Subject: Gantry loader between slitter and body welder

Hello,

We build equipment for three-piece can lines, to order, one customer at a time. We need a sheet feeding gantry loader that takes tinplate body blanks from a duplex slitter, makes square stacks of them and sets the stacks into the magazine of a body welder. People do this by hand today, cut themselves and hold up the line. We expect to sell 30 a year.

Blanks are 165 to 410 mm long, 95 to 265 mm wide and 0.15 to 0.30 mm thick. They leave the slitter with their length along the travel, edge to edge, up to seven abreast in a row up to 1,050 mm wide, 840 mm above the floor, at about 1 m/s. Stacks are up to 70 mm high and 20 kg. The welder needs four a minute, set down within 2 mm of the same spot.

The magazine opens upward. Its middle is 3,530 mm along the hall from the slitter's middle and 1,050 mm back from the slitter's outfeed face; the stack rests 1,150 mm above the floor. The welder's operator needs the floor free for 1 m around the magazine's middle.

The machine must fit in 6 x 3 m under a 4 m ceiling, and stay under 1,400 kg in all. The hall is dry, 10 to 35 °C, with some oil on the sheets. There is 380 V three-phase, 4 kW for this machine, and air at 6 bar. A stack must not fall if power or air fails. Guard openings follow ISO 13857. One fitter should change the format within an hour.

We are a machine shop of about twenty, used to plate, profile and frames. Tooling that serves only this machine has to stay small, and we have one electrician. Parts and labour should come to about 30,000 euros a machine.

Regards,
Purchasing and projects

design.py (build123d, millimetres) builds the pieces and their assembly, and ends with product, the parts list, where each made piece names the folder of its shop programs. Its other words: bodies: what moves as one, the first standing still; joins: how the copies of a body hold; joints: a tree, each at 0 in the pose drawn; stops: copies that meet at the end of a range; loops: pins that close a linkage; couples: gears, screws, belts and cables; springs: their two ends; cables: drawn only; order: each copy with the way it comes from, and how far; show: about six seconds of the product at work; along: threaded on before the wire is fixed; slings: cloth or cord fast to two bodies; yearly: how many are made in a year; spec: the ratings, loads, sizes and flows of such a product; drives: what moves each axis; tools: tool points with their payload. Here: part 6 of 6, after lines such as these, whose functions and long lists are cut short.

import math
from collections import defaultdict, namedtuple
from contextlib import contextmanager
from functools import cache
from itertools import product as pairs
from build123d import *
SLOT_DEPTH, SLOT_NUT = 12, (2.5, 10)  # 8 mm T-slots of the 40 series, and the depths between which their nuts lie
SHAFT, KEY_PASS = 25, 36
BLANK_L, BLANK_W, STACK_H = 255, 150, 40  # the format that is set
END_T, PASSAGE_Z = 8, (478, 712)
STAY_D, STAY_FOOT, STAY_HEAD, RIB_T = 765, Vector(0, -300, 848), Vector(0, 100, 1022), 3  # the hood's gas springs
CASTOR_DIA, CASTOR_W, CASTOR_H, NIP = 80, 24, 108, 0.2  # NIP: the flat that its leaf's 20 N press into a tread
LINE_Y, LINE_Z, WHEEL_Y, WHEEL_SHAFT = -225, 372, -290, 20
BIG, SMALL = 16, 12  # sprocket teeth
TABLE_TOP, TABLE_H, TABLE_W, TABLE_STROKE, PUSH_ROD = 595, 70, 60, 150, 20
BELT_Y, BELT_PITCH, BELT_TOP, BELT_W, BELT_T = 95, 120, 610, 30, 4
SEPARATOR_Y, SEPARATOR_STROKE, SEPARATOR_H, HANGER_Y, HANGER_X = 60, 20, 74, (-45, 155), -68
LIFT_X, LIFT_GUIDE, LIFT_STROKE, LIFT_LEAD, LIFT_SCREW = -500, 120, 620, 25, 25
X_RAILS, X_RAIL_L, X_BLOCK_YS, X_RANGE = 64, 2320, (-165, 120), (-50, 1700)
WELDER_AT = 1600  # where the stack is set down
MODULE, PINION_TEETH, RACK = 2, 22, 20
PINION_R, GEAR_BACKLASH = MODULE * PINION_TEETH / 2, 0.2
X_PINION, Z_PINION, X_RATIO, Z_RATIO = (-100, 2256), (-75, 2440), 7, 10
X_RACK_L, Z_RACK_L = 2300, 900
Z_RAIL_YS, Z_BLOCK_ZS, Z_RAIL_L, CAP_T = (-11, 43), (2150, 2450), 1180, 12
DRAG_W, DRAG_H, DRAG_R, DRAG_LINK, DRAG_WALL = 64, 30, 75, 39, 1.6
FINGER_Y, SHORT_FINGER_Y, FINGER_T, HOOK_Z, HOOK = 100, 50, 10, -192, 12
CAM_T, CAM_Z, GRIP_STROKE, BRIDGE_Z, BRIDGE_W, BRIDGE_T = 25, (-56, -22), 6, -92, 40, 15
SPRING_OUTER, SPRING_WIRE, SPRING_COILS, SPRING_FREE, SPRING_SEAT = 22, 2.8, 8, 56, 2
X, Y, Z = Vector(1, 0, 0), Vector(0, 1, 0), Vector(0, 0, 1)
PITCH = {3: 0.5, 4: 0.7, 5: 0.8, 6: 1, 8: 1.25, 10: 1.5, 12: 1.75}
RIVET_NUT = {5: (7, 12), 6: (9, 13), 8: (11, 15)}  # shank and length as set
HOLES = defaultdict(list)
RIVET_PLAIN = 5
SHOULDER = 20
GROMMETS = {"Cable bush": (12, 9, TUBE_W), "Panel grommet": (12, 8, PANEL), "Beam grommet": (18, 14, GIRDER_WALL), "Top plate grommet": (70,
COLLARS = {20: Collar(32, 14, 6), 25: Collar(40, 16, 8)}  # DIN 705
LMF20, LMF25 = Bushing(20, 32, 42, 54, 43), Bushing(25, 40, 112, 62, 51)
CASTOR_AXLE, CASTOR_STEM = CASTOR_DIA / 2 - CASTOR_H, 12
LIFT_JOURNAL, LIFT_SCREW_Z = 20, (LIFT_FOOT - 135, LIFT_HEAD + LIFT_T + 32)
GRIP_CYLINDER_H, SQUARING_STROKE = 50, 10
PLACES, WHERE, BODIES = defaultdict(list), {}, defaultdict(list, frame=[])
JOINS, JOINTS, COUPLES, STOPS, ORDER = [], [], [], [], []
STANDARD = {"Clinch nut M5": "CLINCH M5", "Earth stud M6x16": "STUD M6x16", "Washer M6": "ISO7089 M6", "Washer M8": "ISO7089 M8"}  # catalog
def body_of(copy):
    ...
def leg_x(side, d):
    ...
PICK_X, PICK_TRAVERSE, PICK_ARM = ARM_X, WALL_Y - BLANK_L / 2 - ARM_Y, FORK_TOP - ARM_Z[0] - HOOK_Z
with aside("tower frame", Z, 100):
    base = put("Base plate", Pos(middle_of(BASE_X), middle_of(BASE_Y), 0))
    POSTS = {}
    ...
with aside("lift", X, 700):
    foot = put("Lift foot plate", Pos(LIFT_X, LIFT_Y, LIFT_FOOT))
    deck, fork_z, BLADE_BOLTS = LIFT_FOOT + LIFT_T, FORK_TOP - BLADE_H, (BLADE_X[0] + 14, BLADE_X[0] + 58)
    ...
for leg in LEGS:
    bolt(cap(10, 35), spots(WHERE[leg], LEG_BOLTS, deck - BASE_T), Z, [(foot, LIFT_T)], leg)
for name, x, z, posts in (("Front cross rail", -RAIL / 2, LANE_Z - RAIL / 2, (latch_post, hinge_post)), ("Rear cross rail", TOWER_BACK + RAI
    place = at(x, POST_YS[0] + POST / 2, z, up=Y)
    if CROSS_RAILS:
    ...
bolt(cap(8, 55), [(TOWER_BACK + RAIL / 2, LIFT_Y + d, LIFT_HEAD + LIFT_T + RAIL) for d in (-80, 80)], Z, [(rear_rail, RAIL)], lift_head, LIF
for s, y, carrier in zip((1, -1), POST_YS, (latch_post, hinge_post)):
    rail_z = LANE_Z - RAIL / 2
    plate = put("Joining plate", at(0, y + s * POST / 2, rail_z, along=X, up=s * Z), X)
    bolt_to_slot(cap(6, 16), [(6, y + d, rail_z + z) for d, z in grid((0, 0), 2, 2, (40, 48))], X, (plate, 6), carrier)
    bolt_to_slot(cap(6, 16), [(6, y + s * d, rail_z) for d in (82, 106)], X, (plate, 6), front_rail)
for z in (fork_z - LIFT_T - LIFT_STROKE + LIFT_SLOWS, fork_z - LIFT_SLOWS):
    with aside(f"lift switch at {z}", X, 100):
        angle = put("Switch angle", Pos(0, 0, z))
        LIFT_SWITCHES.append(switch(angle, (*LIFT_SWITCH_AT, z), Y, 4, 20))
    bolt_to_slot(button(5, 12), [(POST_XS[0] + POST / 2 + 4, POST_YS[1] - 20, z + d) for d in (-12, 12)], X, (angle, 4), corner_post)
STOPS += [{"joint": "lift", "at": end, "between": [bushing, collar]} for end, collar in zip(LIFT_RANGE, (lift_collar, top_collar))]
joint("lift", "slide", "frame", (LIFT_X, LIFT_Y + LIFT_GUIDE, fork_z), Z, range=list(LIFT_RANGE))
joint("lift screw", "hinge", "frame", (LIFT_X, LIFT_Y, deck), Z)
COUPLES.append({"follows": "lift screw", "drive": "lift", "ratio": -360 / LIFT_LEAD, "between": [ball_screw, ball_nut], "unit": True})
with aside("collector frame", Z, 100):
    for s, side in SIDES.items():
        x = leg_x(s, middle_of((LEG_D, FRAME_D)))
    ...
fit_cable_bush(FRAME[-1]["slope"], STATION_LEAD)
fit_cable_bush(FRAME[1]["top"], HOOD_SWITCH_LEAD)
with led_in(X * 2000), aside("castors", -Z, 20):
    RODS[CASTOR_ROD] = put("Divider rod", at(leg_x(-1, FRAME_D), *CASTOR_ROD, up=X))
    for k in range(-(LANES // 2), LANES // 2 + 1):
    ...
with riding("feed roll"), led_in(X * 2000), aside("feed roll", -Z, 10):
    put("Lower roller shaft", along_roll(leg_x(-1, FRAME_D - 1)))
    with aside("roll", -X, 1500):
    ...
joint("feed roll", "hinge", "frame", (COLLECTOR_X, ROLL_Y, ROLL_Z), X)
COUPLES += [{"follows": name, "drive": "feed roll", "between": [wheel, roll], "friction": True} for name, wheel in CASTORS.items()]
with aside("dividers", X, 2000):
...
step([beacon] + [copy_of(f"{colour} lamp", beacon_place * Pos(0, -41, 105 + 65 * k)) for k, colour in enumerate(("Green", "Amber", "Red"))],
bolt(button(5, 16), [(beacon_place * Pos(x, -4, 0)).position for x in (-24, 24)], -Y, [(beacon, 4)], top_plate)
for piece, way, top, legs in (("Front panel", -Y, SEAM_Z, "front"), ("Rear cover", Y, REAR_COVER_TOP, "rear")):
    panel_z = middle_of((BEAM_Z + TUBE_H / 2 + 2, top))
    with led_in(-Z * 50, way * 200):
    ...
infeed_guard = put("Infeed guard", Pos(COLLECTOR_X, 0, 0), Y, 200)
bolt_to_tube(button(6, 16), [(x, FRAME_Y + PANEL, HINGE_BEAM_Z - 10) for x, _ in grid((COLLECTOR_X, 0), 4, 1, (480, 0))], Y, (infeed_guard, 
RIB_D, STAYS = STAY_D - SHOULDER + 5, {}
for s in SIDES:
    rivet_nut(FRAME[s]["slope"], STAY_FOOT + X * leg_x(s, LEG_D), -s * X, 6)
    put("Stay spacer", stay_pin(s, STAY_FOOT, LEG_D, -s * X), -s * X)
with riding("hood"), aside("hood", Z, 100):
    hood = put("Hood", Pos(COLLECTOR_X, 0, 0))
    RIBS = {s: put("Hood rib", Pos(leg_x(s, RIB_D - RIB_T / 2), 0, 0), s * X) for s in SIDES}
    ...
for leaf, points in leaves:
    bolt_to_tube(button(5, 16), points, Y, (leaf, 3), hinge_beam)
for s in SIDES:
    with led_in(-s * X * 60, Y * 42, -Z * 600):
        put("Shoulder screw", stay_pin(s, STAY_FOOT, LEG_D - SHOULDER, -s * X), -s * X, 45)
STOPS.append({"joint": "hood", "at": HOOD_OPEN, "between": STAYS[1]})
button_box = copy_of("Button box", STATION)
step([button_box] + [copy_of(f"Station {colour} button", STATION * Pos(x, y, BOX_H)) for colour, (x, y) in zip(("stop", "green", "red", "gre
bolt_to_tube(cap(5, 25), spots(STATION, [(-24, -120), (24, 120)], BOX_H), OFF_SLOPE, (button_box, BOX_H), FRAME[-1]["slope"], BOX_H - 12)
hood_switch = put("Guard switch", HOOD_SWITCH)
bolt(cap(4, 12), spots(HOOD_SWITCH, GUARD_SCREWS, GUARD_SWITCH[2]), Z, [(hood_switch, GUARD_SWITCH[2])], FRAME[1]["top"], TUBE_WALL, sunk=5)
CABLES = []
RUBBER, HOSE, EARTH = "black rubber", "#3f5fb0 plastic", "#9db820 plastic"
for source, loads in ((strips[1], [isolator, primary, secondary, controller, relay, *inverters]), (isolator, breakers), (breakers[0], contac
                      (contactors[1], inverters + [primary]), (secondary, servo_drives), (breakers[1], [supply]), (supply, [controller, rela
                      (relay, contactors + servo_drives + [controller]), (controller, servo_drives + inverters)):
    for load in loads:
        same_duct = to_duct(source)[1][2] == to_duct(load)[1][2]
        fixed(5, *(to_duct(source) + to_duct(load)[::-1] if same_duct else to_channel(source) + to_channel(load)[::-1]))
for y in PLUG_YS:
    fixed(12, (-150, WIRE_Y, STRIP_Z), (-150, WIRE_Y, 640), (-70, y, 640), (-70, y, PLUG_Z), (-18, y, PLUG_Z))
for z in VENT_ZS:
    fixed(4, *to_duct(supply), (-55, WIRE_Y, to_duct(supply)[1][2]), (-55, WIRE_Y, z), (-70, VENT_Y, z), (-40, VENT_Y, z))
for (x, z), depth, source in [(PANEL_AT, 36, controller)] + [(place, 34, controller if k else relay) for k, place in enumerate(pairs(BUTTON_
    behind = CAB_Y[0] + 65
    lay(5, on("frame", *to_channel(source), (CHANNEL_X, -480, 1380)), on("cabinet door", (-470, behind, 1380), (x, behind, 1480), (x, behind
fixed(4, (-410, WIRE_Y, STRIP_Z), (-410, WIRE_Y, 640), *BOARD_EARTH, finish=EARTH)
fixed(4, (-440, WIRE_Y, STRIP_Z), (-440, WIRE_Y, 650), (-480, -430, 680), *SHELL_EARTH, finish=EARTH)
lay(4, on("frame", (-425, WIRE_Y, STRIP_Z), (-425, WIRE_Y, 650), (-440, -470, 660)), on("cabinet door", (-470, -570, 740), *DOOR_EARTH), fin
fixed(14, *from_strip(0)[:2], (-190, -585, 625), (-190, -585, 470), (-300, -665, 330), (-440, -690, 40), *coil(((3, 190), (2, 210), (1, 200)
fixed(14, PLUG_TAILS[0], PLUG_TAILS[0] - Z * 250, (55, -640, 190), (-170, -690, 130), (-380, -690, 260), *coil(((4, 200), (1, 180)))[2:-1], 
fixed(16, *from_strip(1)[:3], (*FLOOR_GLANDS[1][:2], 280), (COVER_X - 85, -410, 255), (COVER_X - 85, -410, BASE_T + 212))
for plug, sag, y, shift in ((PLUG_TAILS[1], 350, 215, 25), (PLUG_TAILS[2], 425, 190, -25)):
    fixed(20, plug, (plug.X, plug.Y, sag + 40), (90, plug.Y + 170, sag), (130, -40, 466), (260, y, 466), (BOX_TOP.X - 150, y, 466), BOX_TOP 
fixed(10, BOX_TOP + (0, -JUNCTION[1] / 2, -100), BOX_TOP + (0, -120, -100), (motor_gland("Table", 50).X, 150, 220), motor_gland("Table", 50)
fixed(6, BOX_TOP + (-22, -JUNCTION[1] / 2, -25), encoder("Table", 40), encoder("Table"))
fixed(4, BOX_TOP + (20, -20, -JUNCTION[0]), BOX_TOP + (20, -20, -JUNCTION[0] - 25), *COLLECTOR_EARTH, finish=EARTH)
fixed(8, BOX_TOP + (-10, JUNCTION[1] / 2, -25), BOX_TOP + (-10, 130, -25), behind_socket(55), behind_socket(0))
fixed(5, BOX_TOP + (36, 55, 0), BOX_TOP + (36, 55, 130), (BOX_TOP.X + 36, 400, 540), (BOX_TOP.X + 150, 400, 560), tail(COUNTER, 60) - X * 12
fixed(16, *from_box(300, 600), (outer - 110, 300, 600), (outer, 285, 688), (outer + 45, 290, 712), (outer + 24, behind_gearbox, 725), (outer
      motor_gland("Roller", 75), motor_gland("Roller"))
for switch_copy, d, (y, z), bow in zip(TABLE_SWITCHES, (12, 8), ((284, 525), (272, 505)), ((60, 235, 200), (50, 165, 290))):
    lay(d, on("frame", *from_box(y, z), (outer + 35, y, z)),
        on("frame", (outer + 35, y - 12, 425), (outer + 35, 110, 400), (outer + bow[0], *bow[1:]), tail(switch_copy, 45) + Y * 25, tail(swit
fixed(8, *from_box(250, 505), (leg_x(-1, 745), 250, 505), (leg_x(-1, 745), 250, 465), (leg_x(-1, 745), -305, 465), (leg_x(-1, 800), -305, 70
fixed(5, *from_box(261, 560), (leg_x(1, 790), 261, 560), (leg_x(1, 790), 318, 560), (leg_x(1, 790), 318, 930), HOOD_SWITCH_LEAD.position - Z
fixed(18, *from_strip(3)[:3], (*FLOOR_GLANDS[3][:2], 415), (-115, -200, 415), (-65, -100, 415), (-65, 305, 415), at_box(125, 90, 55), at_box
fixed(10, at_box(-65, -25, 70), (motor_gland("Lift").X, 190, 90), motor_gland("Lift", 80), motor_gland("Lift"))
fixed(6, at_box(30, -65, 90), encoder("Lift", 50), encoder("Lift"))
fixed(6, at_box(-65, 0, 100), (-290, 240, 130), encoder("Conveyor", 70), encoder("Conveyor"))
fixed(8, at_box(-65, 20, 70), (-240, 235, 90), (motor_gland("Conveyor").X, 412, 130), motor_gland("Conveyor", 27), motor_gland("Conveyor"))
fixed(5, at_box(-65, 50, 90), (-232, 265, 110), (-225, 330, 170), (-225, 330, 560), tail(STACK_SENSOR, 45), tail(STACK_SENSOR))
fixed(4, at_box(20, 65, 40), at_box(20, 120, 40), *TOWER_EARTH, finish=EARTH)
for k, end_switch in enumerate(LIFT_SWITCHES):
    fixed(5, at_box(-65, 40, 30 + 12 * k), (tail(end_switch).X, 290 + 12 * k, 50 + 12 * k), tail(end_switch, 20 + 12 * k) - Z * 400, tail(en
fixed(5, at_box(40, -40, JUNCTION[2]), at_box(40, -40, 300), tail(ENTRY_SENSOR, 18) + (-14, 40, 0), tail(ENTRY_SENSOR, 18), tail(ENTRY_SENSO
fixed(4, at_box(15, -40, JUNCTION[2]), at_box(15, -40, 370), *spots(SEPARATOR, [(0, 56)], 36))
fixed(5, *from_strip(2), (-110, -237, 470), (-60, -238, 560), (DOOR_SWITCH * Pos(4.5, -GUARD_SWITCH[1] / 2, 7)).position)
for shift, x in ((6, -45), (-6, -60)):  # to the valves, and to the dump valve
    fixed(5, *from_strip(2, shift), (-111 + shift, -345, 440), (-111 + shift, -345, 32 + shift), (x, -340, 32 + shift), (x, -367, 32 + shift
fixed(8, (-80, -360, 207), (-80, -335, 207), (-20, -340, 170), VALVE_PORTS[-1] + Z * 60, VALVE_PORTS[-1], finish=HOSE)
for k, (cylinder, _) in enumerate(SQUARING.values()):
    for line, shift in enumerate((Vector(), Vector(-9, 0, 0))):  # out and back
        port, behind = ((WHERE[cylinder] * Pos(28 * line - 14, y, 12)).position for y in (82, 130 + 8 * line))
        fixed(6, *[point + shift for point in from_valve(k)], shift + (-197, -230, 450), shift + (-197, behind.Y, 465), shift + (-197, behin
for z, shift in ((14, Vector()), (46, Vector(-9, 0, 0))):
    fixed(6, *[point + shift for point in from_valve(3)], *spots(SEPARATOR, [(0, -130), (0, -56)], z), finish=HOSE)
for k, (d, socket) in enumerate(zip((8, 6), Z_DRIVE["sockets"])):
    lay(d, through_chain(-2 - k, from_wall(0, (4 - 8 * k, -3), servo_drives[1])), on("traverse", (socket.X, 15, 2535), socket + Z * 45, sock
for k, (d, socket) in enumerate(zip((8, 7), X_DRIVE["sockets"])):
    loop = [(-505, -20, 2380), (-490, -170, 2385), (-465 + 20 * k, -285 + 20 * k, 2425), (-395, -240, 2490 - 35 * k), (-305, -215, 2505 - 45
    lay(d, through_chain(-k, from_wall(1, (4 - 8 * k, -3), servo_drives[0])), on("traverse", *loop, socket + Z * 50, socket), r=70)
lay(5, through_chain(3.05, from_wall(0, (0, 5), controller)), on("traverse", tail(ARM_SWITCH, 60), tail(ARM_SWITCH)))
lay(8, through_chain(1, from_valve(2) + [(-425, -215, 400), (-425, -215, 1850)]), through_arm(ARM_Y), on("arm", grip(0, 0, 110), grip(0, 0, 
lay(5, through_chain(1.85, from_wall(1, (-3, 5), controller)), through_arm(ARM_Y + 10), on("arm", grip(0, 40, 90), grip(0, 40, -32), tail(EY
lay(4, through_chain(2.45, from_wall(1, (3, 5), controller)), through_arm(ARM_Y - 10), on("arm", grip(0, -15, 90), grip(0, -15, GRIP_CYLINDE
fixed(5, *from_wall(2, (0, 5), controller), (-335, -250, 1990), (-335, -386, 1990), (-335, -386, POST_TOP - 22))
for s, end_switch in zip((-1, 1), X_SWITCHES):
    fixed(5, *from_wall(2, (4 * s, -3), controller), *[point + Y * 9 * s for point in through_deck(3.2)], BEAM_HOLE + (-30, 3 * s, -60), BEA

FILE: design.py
GREY, BLUE, BLACK = "#b9bcc0 paint", "#27356f paint", "black plastic"
TINT = "#1e8fc0 clear"
MADE = {
    ("mild steel S235", GREY): ["Foot plate", "Front leg", "Rear leg", "Inner slope tube", "Outer slope tube", "Inner top tube", "Outer top tube", "Long beam", "Hinge beam", "Inner end plate",
                                "Outer end plate", "Clamp plate", "Base plate", "Top plate", "Lift leg", "Lift foot plate", "Lift head plate", "Cross bar", "Front squaring shelf", "Rear squaring shelf",
                                "Shaft support", "Actuator tab", "Chain tow arm", "End plate ledge", "Separator hanger"],
    ("mild steel S235", "zinc steel"): ["Stop slide", "Switch plate", "Squaring slide", "Mounting plate", "Switch angle", "Stop tube", "Upper table tube", "Lower table tube"],
    ("steel DC01", GREY): ["Front panel", "Rear cover", "Hood", "Hood rib", "Tower door", "Rear panel", "Side panel", "Front guard", "Gap guard", "Tunnel guard", "Canopy", "Cover front", "Cover back", "Cover side", "Cabinet shell",
                           "Cabinet floor", "Cabinet roof", "Door stop", "Cabinet door", "Chain tray", "Pinion cover", "Carriage chain angle", "Arm chain angle", "Infeed guard"],
    ("steel C45", "steel"): ["Lower roller shaft", "Divider rod", "Handwheel shaft", "Line shaft", "Head shaft", "Tail axle"],
    ("steel C45", "blackened steel"): ["Leaf clamp", "Divider hub", "Long idler axle", "Short idler axle", "Chain clamp", "Jaw bar", "Jaw lever", "Finger", "End finger", "Slotted cam"],
    ("hardened shaft steel", "chrome"): ["Push rod", "Guide shaft"],
    ("stainless steel 304", "stainless steel"): ["Roll tube", "Roll plug", "Divider", "Apron", "Stack stop", "Squaring plate"],
    ("spring steel", "blackened steel"): ["Jaw spring", "Castor leaf"],
    ("aluminium 6063-T6", "aluminium"): ["Front lane", "Middle lane", "Rear lane", "Latch post", "Hinge post", "Cabinet post", "Corner post", "Front cross rail", "Rear cross rail", "Arm"],
    ("aluminium 6063-T6", "#8f9296 aluminium"): ["Beam"],
    ("aluminium 6061-T6", "aluminium"): ["Apron post", "Back wall", "Infeed table", "Stop bar", "Table bar", "Conveyor seat", "Lane spacer", "Tail plate", "Tension block", "Tail pulley", "Head pulley",
                                         "Bearing head plate", "Drive head plate", "Joining plate", "Guard rail", "Lift carriage", "Lift blade", "Plate spacer", "Beam end plate", "Riser",
                                         "Carriage plate", "Arm cap", "Gripper body", "Gripper cheek", "Spring bridge", "Finger carrier", "Squaring packer", "Separator comb", "Separator yoke", "Buffer block"],
    ("HDPE", "#5f8f6e plastic"): ["Wear strip"],
    ("acrylic", TINT): ["Hood window", "Door window", "Tall window"],
}


def bought(name, finish, grams=None, material="steel", **more):
    return {"bought": name, "finish": finish, "material": material, **({"grams": grams} if grams else {}), **more}


def thread(male, d, pitch, span):
    return [{"male": male, "d": d, "pitch": pitch, "from": [0, 0, span[0]], "to": [0, 0, span[1]]}]


WORM_UNITS = {"Roller": ("worm gearbox size 50, 5:1, with motor 380 V 0.55 kW 1400 rpm", 10000), "Table": ("worm gearbox size 63, 30:1, with brake motor 380 V 0.55 kW 1400 rpm and encoder", 14500),
              "Conveyor": ("worm gearbox size 50, 15:1, with motor 380 V 0.55 kW 1400 rpm and encoder", 10000), "Lift": ("worm gearbox size 50, 5:1, with brake motor 380 V 0.75 kW 2800 rpm and encoder", 12500)}
SERVOS = {"Traverse": (f"servo motor 220 V 0.75 kW with absolute encoder and planetary gearbox {X_RATIO}:1", 2100), "Arm": (f"servo motor 220 V 0.75 kW with brake, absolute encoder and planetary gearbox {Z_RATIO}:1", 2800)}
BUTTON_TINTS = {"green": "#3f8f68 plastic", "red": "#b03038 plastic", "black": BLACK}
STATION_UNIT = "control station 24 V: emergency stop with two break contacts, and four push buttons"
BOUGHT = {
    **{f"{name} gearmotor": bought(unit, BLUE, grams, "aluminium") for name, (unit, grams) in WORM_UNITS.items()},
    **{f"{name} hollow shaft": bought(unit, "steel", 1200) for name, (unit, _) in WORM_UNITS.items()},
    **{f"{name} gearbox": bought(unit, "#77797c paint", 1500) for name, (unit, _) in SERVOS.items()},
    **{f"{name} output shaft": bought(unit, "steel", 700) for name, (unit, _) in SERVOS.items()},
    **{f"{name} servo": bought(unit, "#26262b paint", grams, "aluminium") for name, (unit, grams) in SERVOS.items()},
    **{f"{name} rotor": bought(unit, "steel", 800) for name, (unit, _) in SERVOS.items()},
    **{f"{name} {part}": bought(f"rack and pinion set, module {MODULE}, {PINION_TEETH} teeth, {length} long", "blackened steel") for name, length in (("Traverse", X_RACK_L), ("Arm", Z_RACK_L)) for part in ("rack", "pinion")},
    **{f"{part} {bore}": bought(f"sealed flange bearing UFL, bore {bore}", finish, grams) for bore in (SHAFT, LIFT_JOURNAL) for part, finish, grams in (("Flange bearing", "zinc", 190), ("Bearing insert", "steel", 80))},
    **{f"Bronze bush {bore}": bought(f"flanged sintered bronze bush {bore} x {bore + 6} x {END_T}", "bronze", material="bronze") for bore in (SHAFT, WHEEL_SHAFT)},
    **{f"Key {size}": bought(f"parallel key DIN 6885 A {size}", "steel") for size in ("8x7x18", "8x7x28", "8x7x40", "6x6x40")},
    **{f"Idler {teeth}": bought(f"idler sprocket 08B, {teeth} teeth, with bronze bush 15", "blackened steel") for teeth in (BIG, SMALL)},
    **{f"Ball bushing {size.bore}": bought(f"flanged linear ball bushing LMF{size.bore}, {size.length} long", "steel", grams) for size, grams in ((LMF20, 180), (LMF25, 540))},
    **{f"{colour} lamp": bought("signal tower 24 V 5 W, three lamps", f"{tint} plastic", 60, "PC") for colour, tint in (("Green", "#148a50"), ("Amber", "#ee6a1e"), ("Red", "#9a1236"))},
    **{f"{colour.title()} button": bought(f"push button 22 mm 24 V, {colour}", tint, 40, "PA6", threads=thread(True, 22, 1.5, (0, -12))) for colour, tint in BUTTON_TINTS.items()},
    **{f"Station {colour} button": bought(STATION_UNIT, tint, 40, "PA6") for colour, tint in {**BUTTON_TINTS, "stop": BUTTON_TINTS["red"]}.items()},
    **{f"Slot nut M{d}": bought(f"T-slot nut M{d} for slot 8, with sprung ball", "zinc steel", threads=thread(False, d, PITCH[d], [-z for z in SLOT_NUT])) for d in (4, 5, 6, 8)},
    **{f"Set collar {bore}": bought(f"set collar DIN 705, bore {bore}", "zinc steel") for bore in COLLARS},
    **{f"Rivet nut M{d}": bought(f"blind rivet nut M{d}, thin head", "zinc steel", threads=thread(False, d, PITCH[d], (-RIVET_PLAIN, -length))) for d, (_, length) in RIVET_NUT.items()},
    **{piece: bought(f"rubber grommet for hole {d}, bore {bore}, {wall} long", RUBBER, material="rubber") for piece, (d, bore, wall) in GROMMETS.items()},
    **{f"Gas spring {part}": bought("gas spring 10/22, 100 N, stroke 350, 785 between eyes", finish, grams) for part, finish, grams in (("rod", "chrome", 270), ("tube", "black paint", 340))},
    **{piece: bought("swing handle latch, quarter turn, locks in its housing", "chrome", grams, "zinc") for piece, grams in (("Swing handle", 120), ("Latch spindle", 50))},
    **{f"Tail bearing {part} ring": {"bought": "BEARING 6002"} for part in ("inner", "outer")},
    **{f"Hinge {part} leaf": bought("butt hinge 60 x 48 with stop", "#b9bcc0 paint") for part in ("frame", "door")},
    **{piece: bought("twin-rod air cylinder 16 x 10, 6 bar", finish, grams, "aluminium") for piece, finish, grams in (("Squaring cylinder", "aluminium", 260), ("Squaring piston", "steel", 90))},
    **{piece: bought(f"guided air cylinder 32 x {SEPARATOR_STROKE}, 6 bar, with two reed switches", finish, grams, "aluminium") for piece, finish, grams in (("Separator cylinder", "aluminium", 850), ("Separator piston", "steel", 650))},
    **{piece: bought(f"fixed castor {CASTOR_DIA} x {CASTOR_W} with M8 stem, urethane tread, ball bearings", *more, **threads) for piece, more, threads in (
        ("Castor fork", ("zinc steel", 150), {"threads": thread(True, 8, PITCH[8], (0, CASTOR_STEM))}), ("Castor wheel", ("#2a2a30 rubber", 140, "rubber"), {}))},
    **{piece: bought("ball screw 25 x 25 with flanged nut", "steel") for piece in ("Ball screw", "Ball nut")},
    **{piece: bought("multipole connector 10B with modular inserts, 16 A 500 V and 10 A 250 V", "#8d9094 paint", 190, "aluminium") for piece in ("Plug socket", "Plug hood")},
    **{piece: bought(f"cable chain {DRAG_H} x {DRAG_W}, radius {DRAG_R}", BLACK, grams, "PA6", flexible=True) for piece, grams in (("Traverse chain", 1200), ("Arm chain", 1300))},
    "Grip cylinder": bought(f"compact air cylinder 40 x {GRIP_STROKE}, single acting, 6 bar, with two reed switches", "aluminium", 230, "aluminium"),
    "Grip piston": bought(f"compact air cylinder 40 x {GRIP_STROKE}, single acting, 6 bar, with two reed switches", "steel", 110, threads=thread(True, 8, PITCH[8], (CAM_Z[1], CAM_Z[1] - 9))),
    "Traverse rail": bought(f"profile rail HGR25 x {X_RAIL_L}", "#77797c steel"),
    "Traverse block": bought("guide block HGL25CA with wipers, 36 high", "#3a3c3f steel", 420),
    "Arm rail": bought(f"profile rail HGR20 x {Z_RAIL_L}", "steel"),
    "Arm block": bought("guide block HGH20CA with wipers", "#3a3c3f steel", 300),
    "Table sprocket": bought(f"sprocket 08B, {BIG} teeth, bore 25 with keyway", "blackened steel"),
    "Setting sprocket": bought(f"sprocket 08B, {SMALL} teeth, bore 20", "blackened steel"),
    "Table chain": bought("roller chain 08B-1 with connecting link", "blackened steel", 1750),
    "Setting chain": bought("roller chain 08B-1, 102 links, with connecting link", "blackened steel", 900),
    "Belt": bought(f"conveyor belt {BELT_W} x {BELT_T}, PU on polyester, spliced endless", "#3f7a5c rubber", material="rubber"),
    "Jaw bush": bought("sintered bronze bush 10 x 14 x 12", "bronze", material="bronze"),
    "Wide washer": bought("washer ISO 7093 M8", "zinc steel"),
    "Buffer": bought("solid polyurethane buffer 20 x 15, 90 Shore A, with M6 stud, 10 J", "black rubber", 12, "rubber", threads=thread(True, 6, PITCH[6], (0, -6))),
    "Traverse buffer": bought("cellular polyurethane buffer 40 x 40 with M8 stud, 60 J", "black rubber", 45, "rubber", threads=thread(True, 8, PITCH[8], (0, -8))),
    "Proximity switch": bought("proximity switch M12 x 1, 24 V, 6 mm on steel and aluminium", "chrome", 30, "brass", threads=thread(True, 12, 1, (40, 0))),
    "Optical sensor": bought("diffuse optical sensor M12 x 1, 24 V, 10 to 150 mm", "chrome", 30, "brass", threads=thread(True, 12, 1, (40, 0))),
    "Sensor nut": bought("lock nut M12 x 1 for sensors", "chrome", material="brass", threads=thread(False, 12, 1, (0, 4))),
    "Guard actuator": bought("coded magnet for the guard switch", "#9a9da2 plastic", 60, "PA6"),
    "Door magnet": bought("ferrite pot magnet 25, 40 N, with a counterbored hole", "zinc steel"),
    "Mains plug": bought("mains plug IEC 60309, 400 V 16 A, five poles, with cord grip", "#b03038 plastic", 190, "PA6"),
    "Interlock plug": bought("round connector M23, 12 poles, with cord grip", "chrome", 110, "brass"),
    "Slitter socket": bought("round panel socket M23, 12 poles, rear thread M25 x 1.5", "chrome", 70, "brass", threads=thread(True, 25, 1.5, (0, -16))),
    "Latch cam": bought("latch cam 90, with a square hole", "zinc steel"),
    "Shoulder screw": bought("shoulder screw ISO 7379, 8 x 20, M6", "blackened steel", threads=thread(True, 6, PITCH[6], (-SHOULDER, -SHOULDER - 11))),
    "Stay spacer": bought("spacer sleeve 14 x 8.2 x 10", "zinc steel"),
    "Cable lug": bought("ring lug M6 for 4 mm2", "tin", material="copper"),
    "Guard switch": bought("coded guard switch 24 V, two channels, 8 mm", "#55585c plastic", 90, "PA6"),
    "Handle": bought("bridge handle 120", BLACK, 60, "PA6"),
    "Handwheel": bought("disc handwheel 140 with turning grip, bore 20", BLACK, 420, "bakelite"),
    "Button box": bought(STATION_UNIT, "#a3a6a4 plastic", 450, "ABS"),
    "Stop button": bought("emergency stop button 22 mm, two break contacts 24 V", "#b03038 plastic", 70, "PA6", threads=thread(True, 22, 1.5, (0, -12))),
    "Button nut": bought("lock nut M22 x 1.5 for push buttons", BLACK, material="PA6", threads=thread(False, 22, 1.5, (0, 5))),
    "Gland": bought("cable gland M25 x 1.5", BLACK, material="PA6", threads=thread(True, 25, 1.5, (0, -9))),
    "Gland nut": bought("lock nut M25 x 1.5", BLACK, material="PA6", threads=thread(False, 25, 1.5, (0, 5))),
    "Junction box": bought("junction box 130 x 130 x 120 with terminals and glands", "#a3a6a4 paint", 900, "aluminium"),
    "Touch panel": bought("touch panel 7 inch, 24 V 10 W, with brass inserts", "#8f959e plastic", 600, "ABS"),
    "Vent": bought("filter fan 24 V 6 W with louvred grille and brass inserts", "#c4c5c6 plastic", 500, "ABS"),
    "Beacon foot": bought("signal tower 24 V 5 W, three lamps", "#c4c5c2 plastic", 200, "ABS"),
    "Air unit": bought("air service unit G1/4, 10 bar: lockable shut-off valve, filter-regulator with gauge, oiler", "#b5b5b3 paint", 900, "aluminium"),
    "Valve island": bought("valve island, four 5/2 solenoid valves 24 V 3 W and a supply block with soft-start dump valve", "aluminium", 900, "aluminium"),
    "Transformer": bought("three-phase transformer 380 V to 220 V, 3 kVA", "#4a4a4e paint", 27000),
    "Hat rail": bought("top-hat rail EN 60715 35 x 7.5", "zinc steel"),
    "Wiring duct": bought("slotted wiring duct 40 x 60", "#8d9094 plastic", material="PVC"),
    "Isolator": bought("main switch 400 V 25 A, rail clip", "#c9c9c4 plastic", 250, "PA6"),
    "Circuit breaker": bought("circuit breaker, three poles 400 V 16 A, rail clip", "#e4e4e0 plastic", 350, "PA6"),
    "Transformer breaker": bought("transformer protection breaker, three poles 400 V, 4 to 6.3 A, set to 4.6 A, rail clip", "#55585c plastic", 300, "PA6"),
    "Servo breaker": bought("circuit breaker, three poles 400 V 8 A, rail clip", "#e4e4e0 plastic", 350, "PA6"),
    "Contactor": bought("contactor 400 V 18 A, coil 24 V, rail clip", "#55585c plastic", 480, "PA6"),
    "Power supply": bought("power supply 24 V 10 A, rail clip", "aluminium", 1000, "aluminium"),
    "Controller": bought("PLC 24 V, 36 inputs, 24 outputs, two pulse axes, rail clip", "#3a3c40 plastic", 700, "ABS"),
    "Safety relay": bought("safety relay 24 V, two channels, three instant and two 0.5 s off-delay contacts, rail clip", "#e2c21c plastic", 300, "PA6"),
    "Terminal strip": bought("terminal strip, 30 ways 24 A, with earth blocks, rail clip", "#9a9c9e plastic", 350, "PA6"),
    "Servo drive": bought("servo drive 220 V 0.75 kW, 16 A peak, with braking resistor, dynamic brake and safe torque off", "#2b2d31 plastic", 1500, "ABS"),
    "Inverter": bought("inverter 380 V 0.75 kW, 2.5 A, with brake output and braking resistor", "#3a3c40 plastic", 1300, "ABS"),
    "Blank stack": bought(f"stack of tinplate body blanks {BLANK_L} x {BLANK_W}", "tin", prop=True),
}
for piece, entry in BOUGHT.items():
    for tapped in HOLES[piece]:
        if tapped.kind == "tap":
            entry.setdefault("threads", []).append({"male": False, "d": tapped.d, "pitch": tapped.pitch, "from": list(tapped.at), "to": list(Vector(tapped.at) + Vector(tapped.along) * tapped.depth)})

SERVO_RATED, SERVO_PEAK, SERVO_RPM = 2.39, 7.16, 3000


def rack_drive(name, drive, ratio, efficiency, **more):
    force = ratio * efficiency / PINION_R * 1000
    return {"joint": name, "by": [drive["case"], drive["rotor"]], "rated": round(SERVO_RATED * force), "peak": round(SERVO_PEAK * force), "speed": round(SERVO_RPM / 60 / ratio * 2 * math.pi * PINION_R), **more}


product = {
    "name": "Sheet feeding gantry loader",
    "yearly": 30,

    "pieces": {
        **{piece: {"folder": piece.lower().replace(" ", "_"), "material": material, "finish": finish} for (material, finish), pieces in MADE.items() for piece in pieces},
        **{piece: {"bought": name, "finish": "zinc steel"} for piece, name in STANDARD.items()},
        **BOUGHT,
    },
    "bodies": BODIES,
    "joins": JOINS,
    "joints": JOINTS,
    "stops": STOPS,
    "couples": COUPLES,
    "loops": [{"between": ["gripper", jaw], "at": list(pin), "axis": [0, 1, 0], "type": "slot", "along": [1, 0, 0]} for jaw, pin in JAW_PINS.items()]
    + [{"between": [body_of(tube), "hood"], "at": list(STAY_HEAD + X * leg_x(s, STAY_D)), "axis": [1, 0, 0]} for s, (_, tube) in STAYS.items()],
    "springs": [{"copy": jaw_spring, "from": ["arm", list(grip(0, 0, BRIDGE_Z - SPRING_SEAT))], "to": ["gripper", list(grip(0, 0, CAM_Z[0] + SPRING_SEAT))]}],
    "slings": [[traverse_chain, "frame", "traverse"], [arm_chain, "traverse", "arm"]],
    "drives": [
        rack_drive("traverse", X_DRIVE, X_RATIO, 0.9),
        rack_drive("arm", Z_DRIVE, Z_RATIO, 0.9, brake=True),
        {"joint": "gripper", "by": GRIP_DRIVE, "rated": 680, "peak": 680, "speed": 35},
        {"joint": "lift", "by": LIFT_DRIVE, "rated": 2400, "peak": 4000, "speed": 233, "brake": True},
        {"joint": "conveyor", "by": CONVEYOR_DRIVE, "rated": 44, "peak": 75, "speed": 560},
        {"joint": "feed roll", "by": ROLLER_DRIVE, "rated": 16, "peak": 28, "speed": 1680},
        {"joint": "table", "by": TABLE_DRIVE, "rated": 2400, "peak": 4000, "speed": 159, "brake": True},
        *[{"joint": name, "by": unit, "rated": 200, "peak": 200, "speed": 100} for name, unit in SQUARING.items()],
        {"joint": "separator", "by": SEPARATOR_DRIVE, "rated": 430, "peak": 430, "speed": 100},
    ],
    "tools": [{"on": gripper, "at": list(grip(0, 0, HOOK_Z)), "payload_kg": 20}],
    # Rails: 380 V three-phase, 16 A, by the mains lead, terminals and isolator; 220 V three-phase, 8 A, from the transformer; 24 V, 10 A, from the power supply.
    # Breaker 1 and both contactors feed the four inverters (2.5 A each) and, by its own breaker (4.6 A), the transformer; the servo breaker (8 A) feeds the two servo drives
    # (16 A peak, out of their capacitors); breaker 2 the power supply.
    # Roll and table motors, table brake: inverters 1 and 2, by plug 2, its conduit and the collector's junction box (1.5 mm2).
    # Conveyor and lift motors, their encoders and the lift's brake: inverters 3 and 4 and the PLC, by the tower's conduit and junction box (1.5 mm2).
    # Traverse and arm servos, their encoders and the arm's brake: the servo drives, each by a power lead (1.5 mm2) and an encoder lead through the traverse chain.
    # Table switches and encoder, blank counter and control station: PLC inputs, by plug 3 and its conduit. At the set count the PLC holds the slitter, by the slitter socket, until the table is up again.
    # Entry and stack sensors, the separator's reed switches and both lift switches: PLC inputs, by the tower's junction box. Traverse and arm switches: the servo drives' limit inputs, by the PLC.
    # The gripper's sensor and reed switches: PLC inputs, through both chains. Valves and beacon: PLC outputs. Fans and touch panel: 24 V. Plug 1: interlock with the welder.
    # Both emergency stops (cabinet and collector), hood switch and door switch: the safety relay, in stop category 1. At once it stops the slitter (slitter socket), lets the air out
    # (dump valve; the spring keeps the jaws shut) and has all drives brake, the traverse within 0.15 s and 70 mm; after 0.5 s it drops both contactors and the servos' torque, and the brakes close.
    # Without mains the traverse drive shorts its motor; the buffers take the carriage's 40 J at full speed.
    # Earth: from the terminals to the mounting plate, cabinet and door, and by each conduit to the tower's base and the collector's end plate, each on a lug of its own.
    "cables": CABLES,
    "order": ORDER,
    "show": [
        {"move": {"traverse": WELDER_AT, "lift": -400, "table": TABLE_STROKE, "feed roll": 720, "separator": SEPARATOR_STROKE}, "seconds": 1.8},
        {"move": {"arm": -700, "lift": -LIFT_STROKE, "feed roll": 1080, "conveyor": -115, "front squaring": SQUARING_STROKE, "rear squaring": SQUARING_STROKE}, "seconds": 1.1},
        {"move": {"gripper": GRIP_STROKE, "front squaring": 0, "rear squaring": 0, "separator": 0}, "seconds": 0.3},
        {"move": {"arm": 0, "table": 0, "conveyor": 360}, "seconds": 1.1},
        {"move": {"traverse": PICK_TRAVERSE, "lift": -220}, "seconds": 1.8},
        {"move": {"arm": PICK_ARM, "lift": 0}, "seconds": 1},
        {"move": {"gripper": 0}, "seconds": 0.3},
    ],
    "spec": {"grams": 1200000, "volts": 380, "watts": 4000},
}
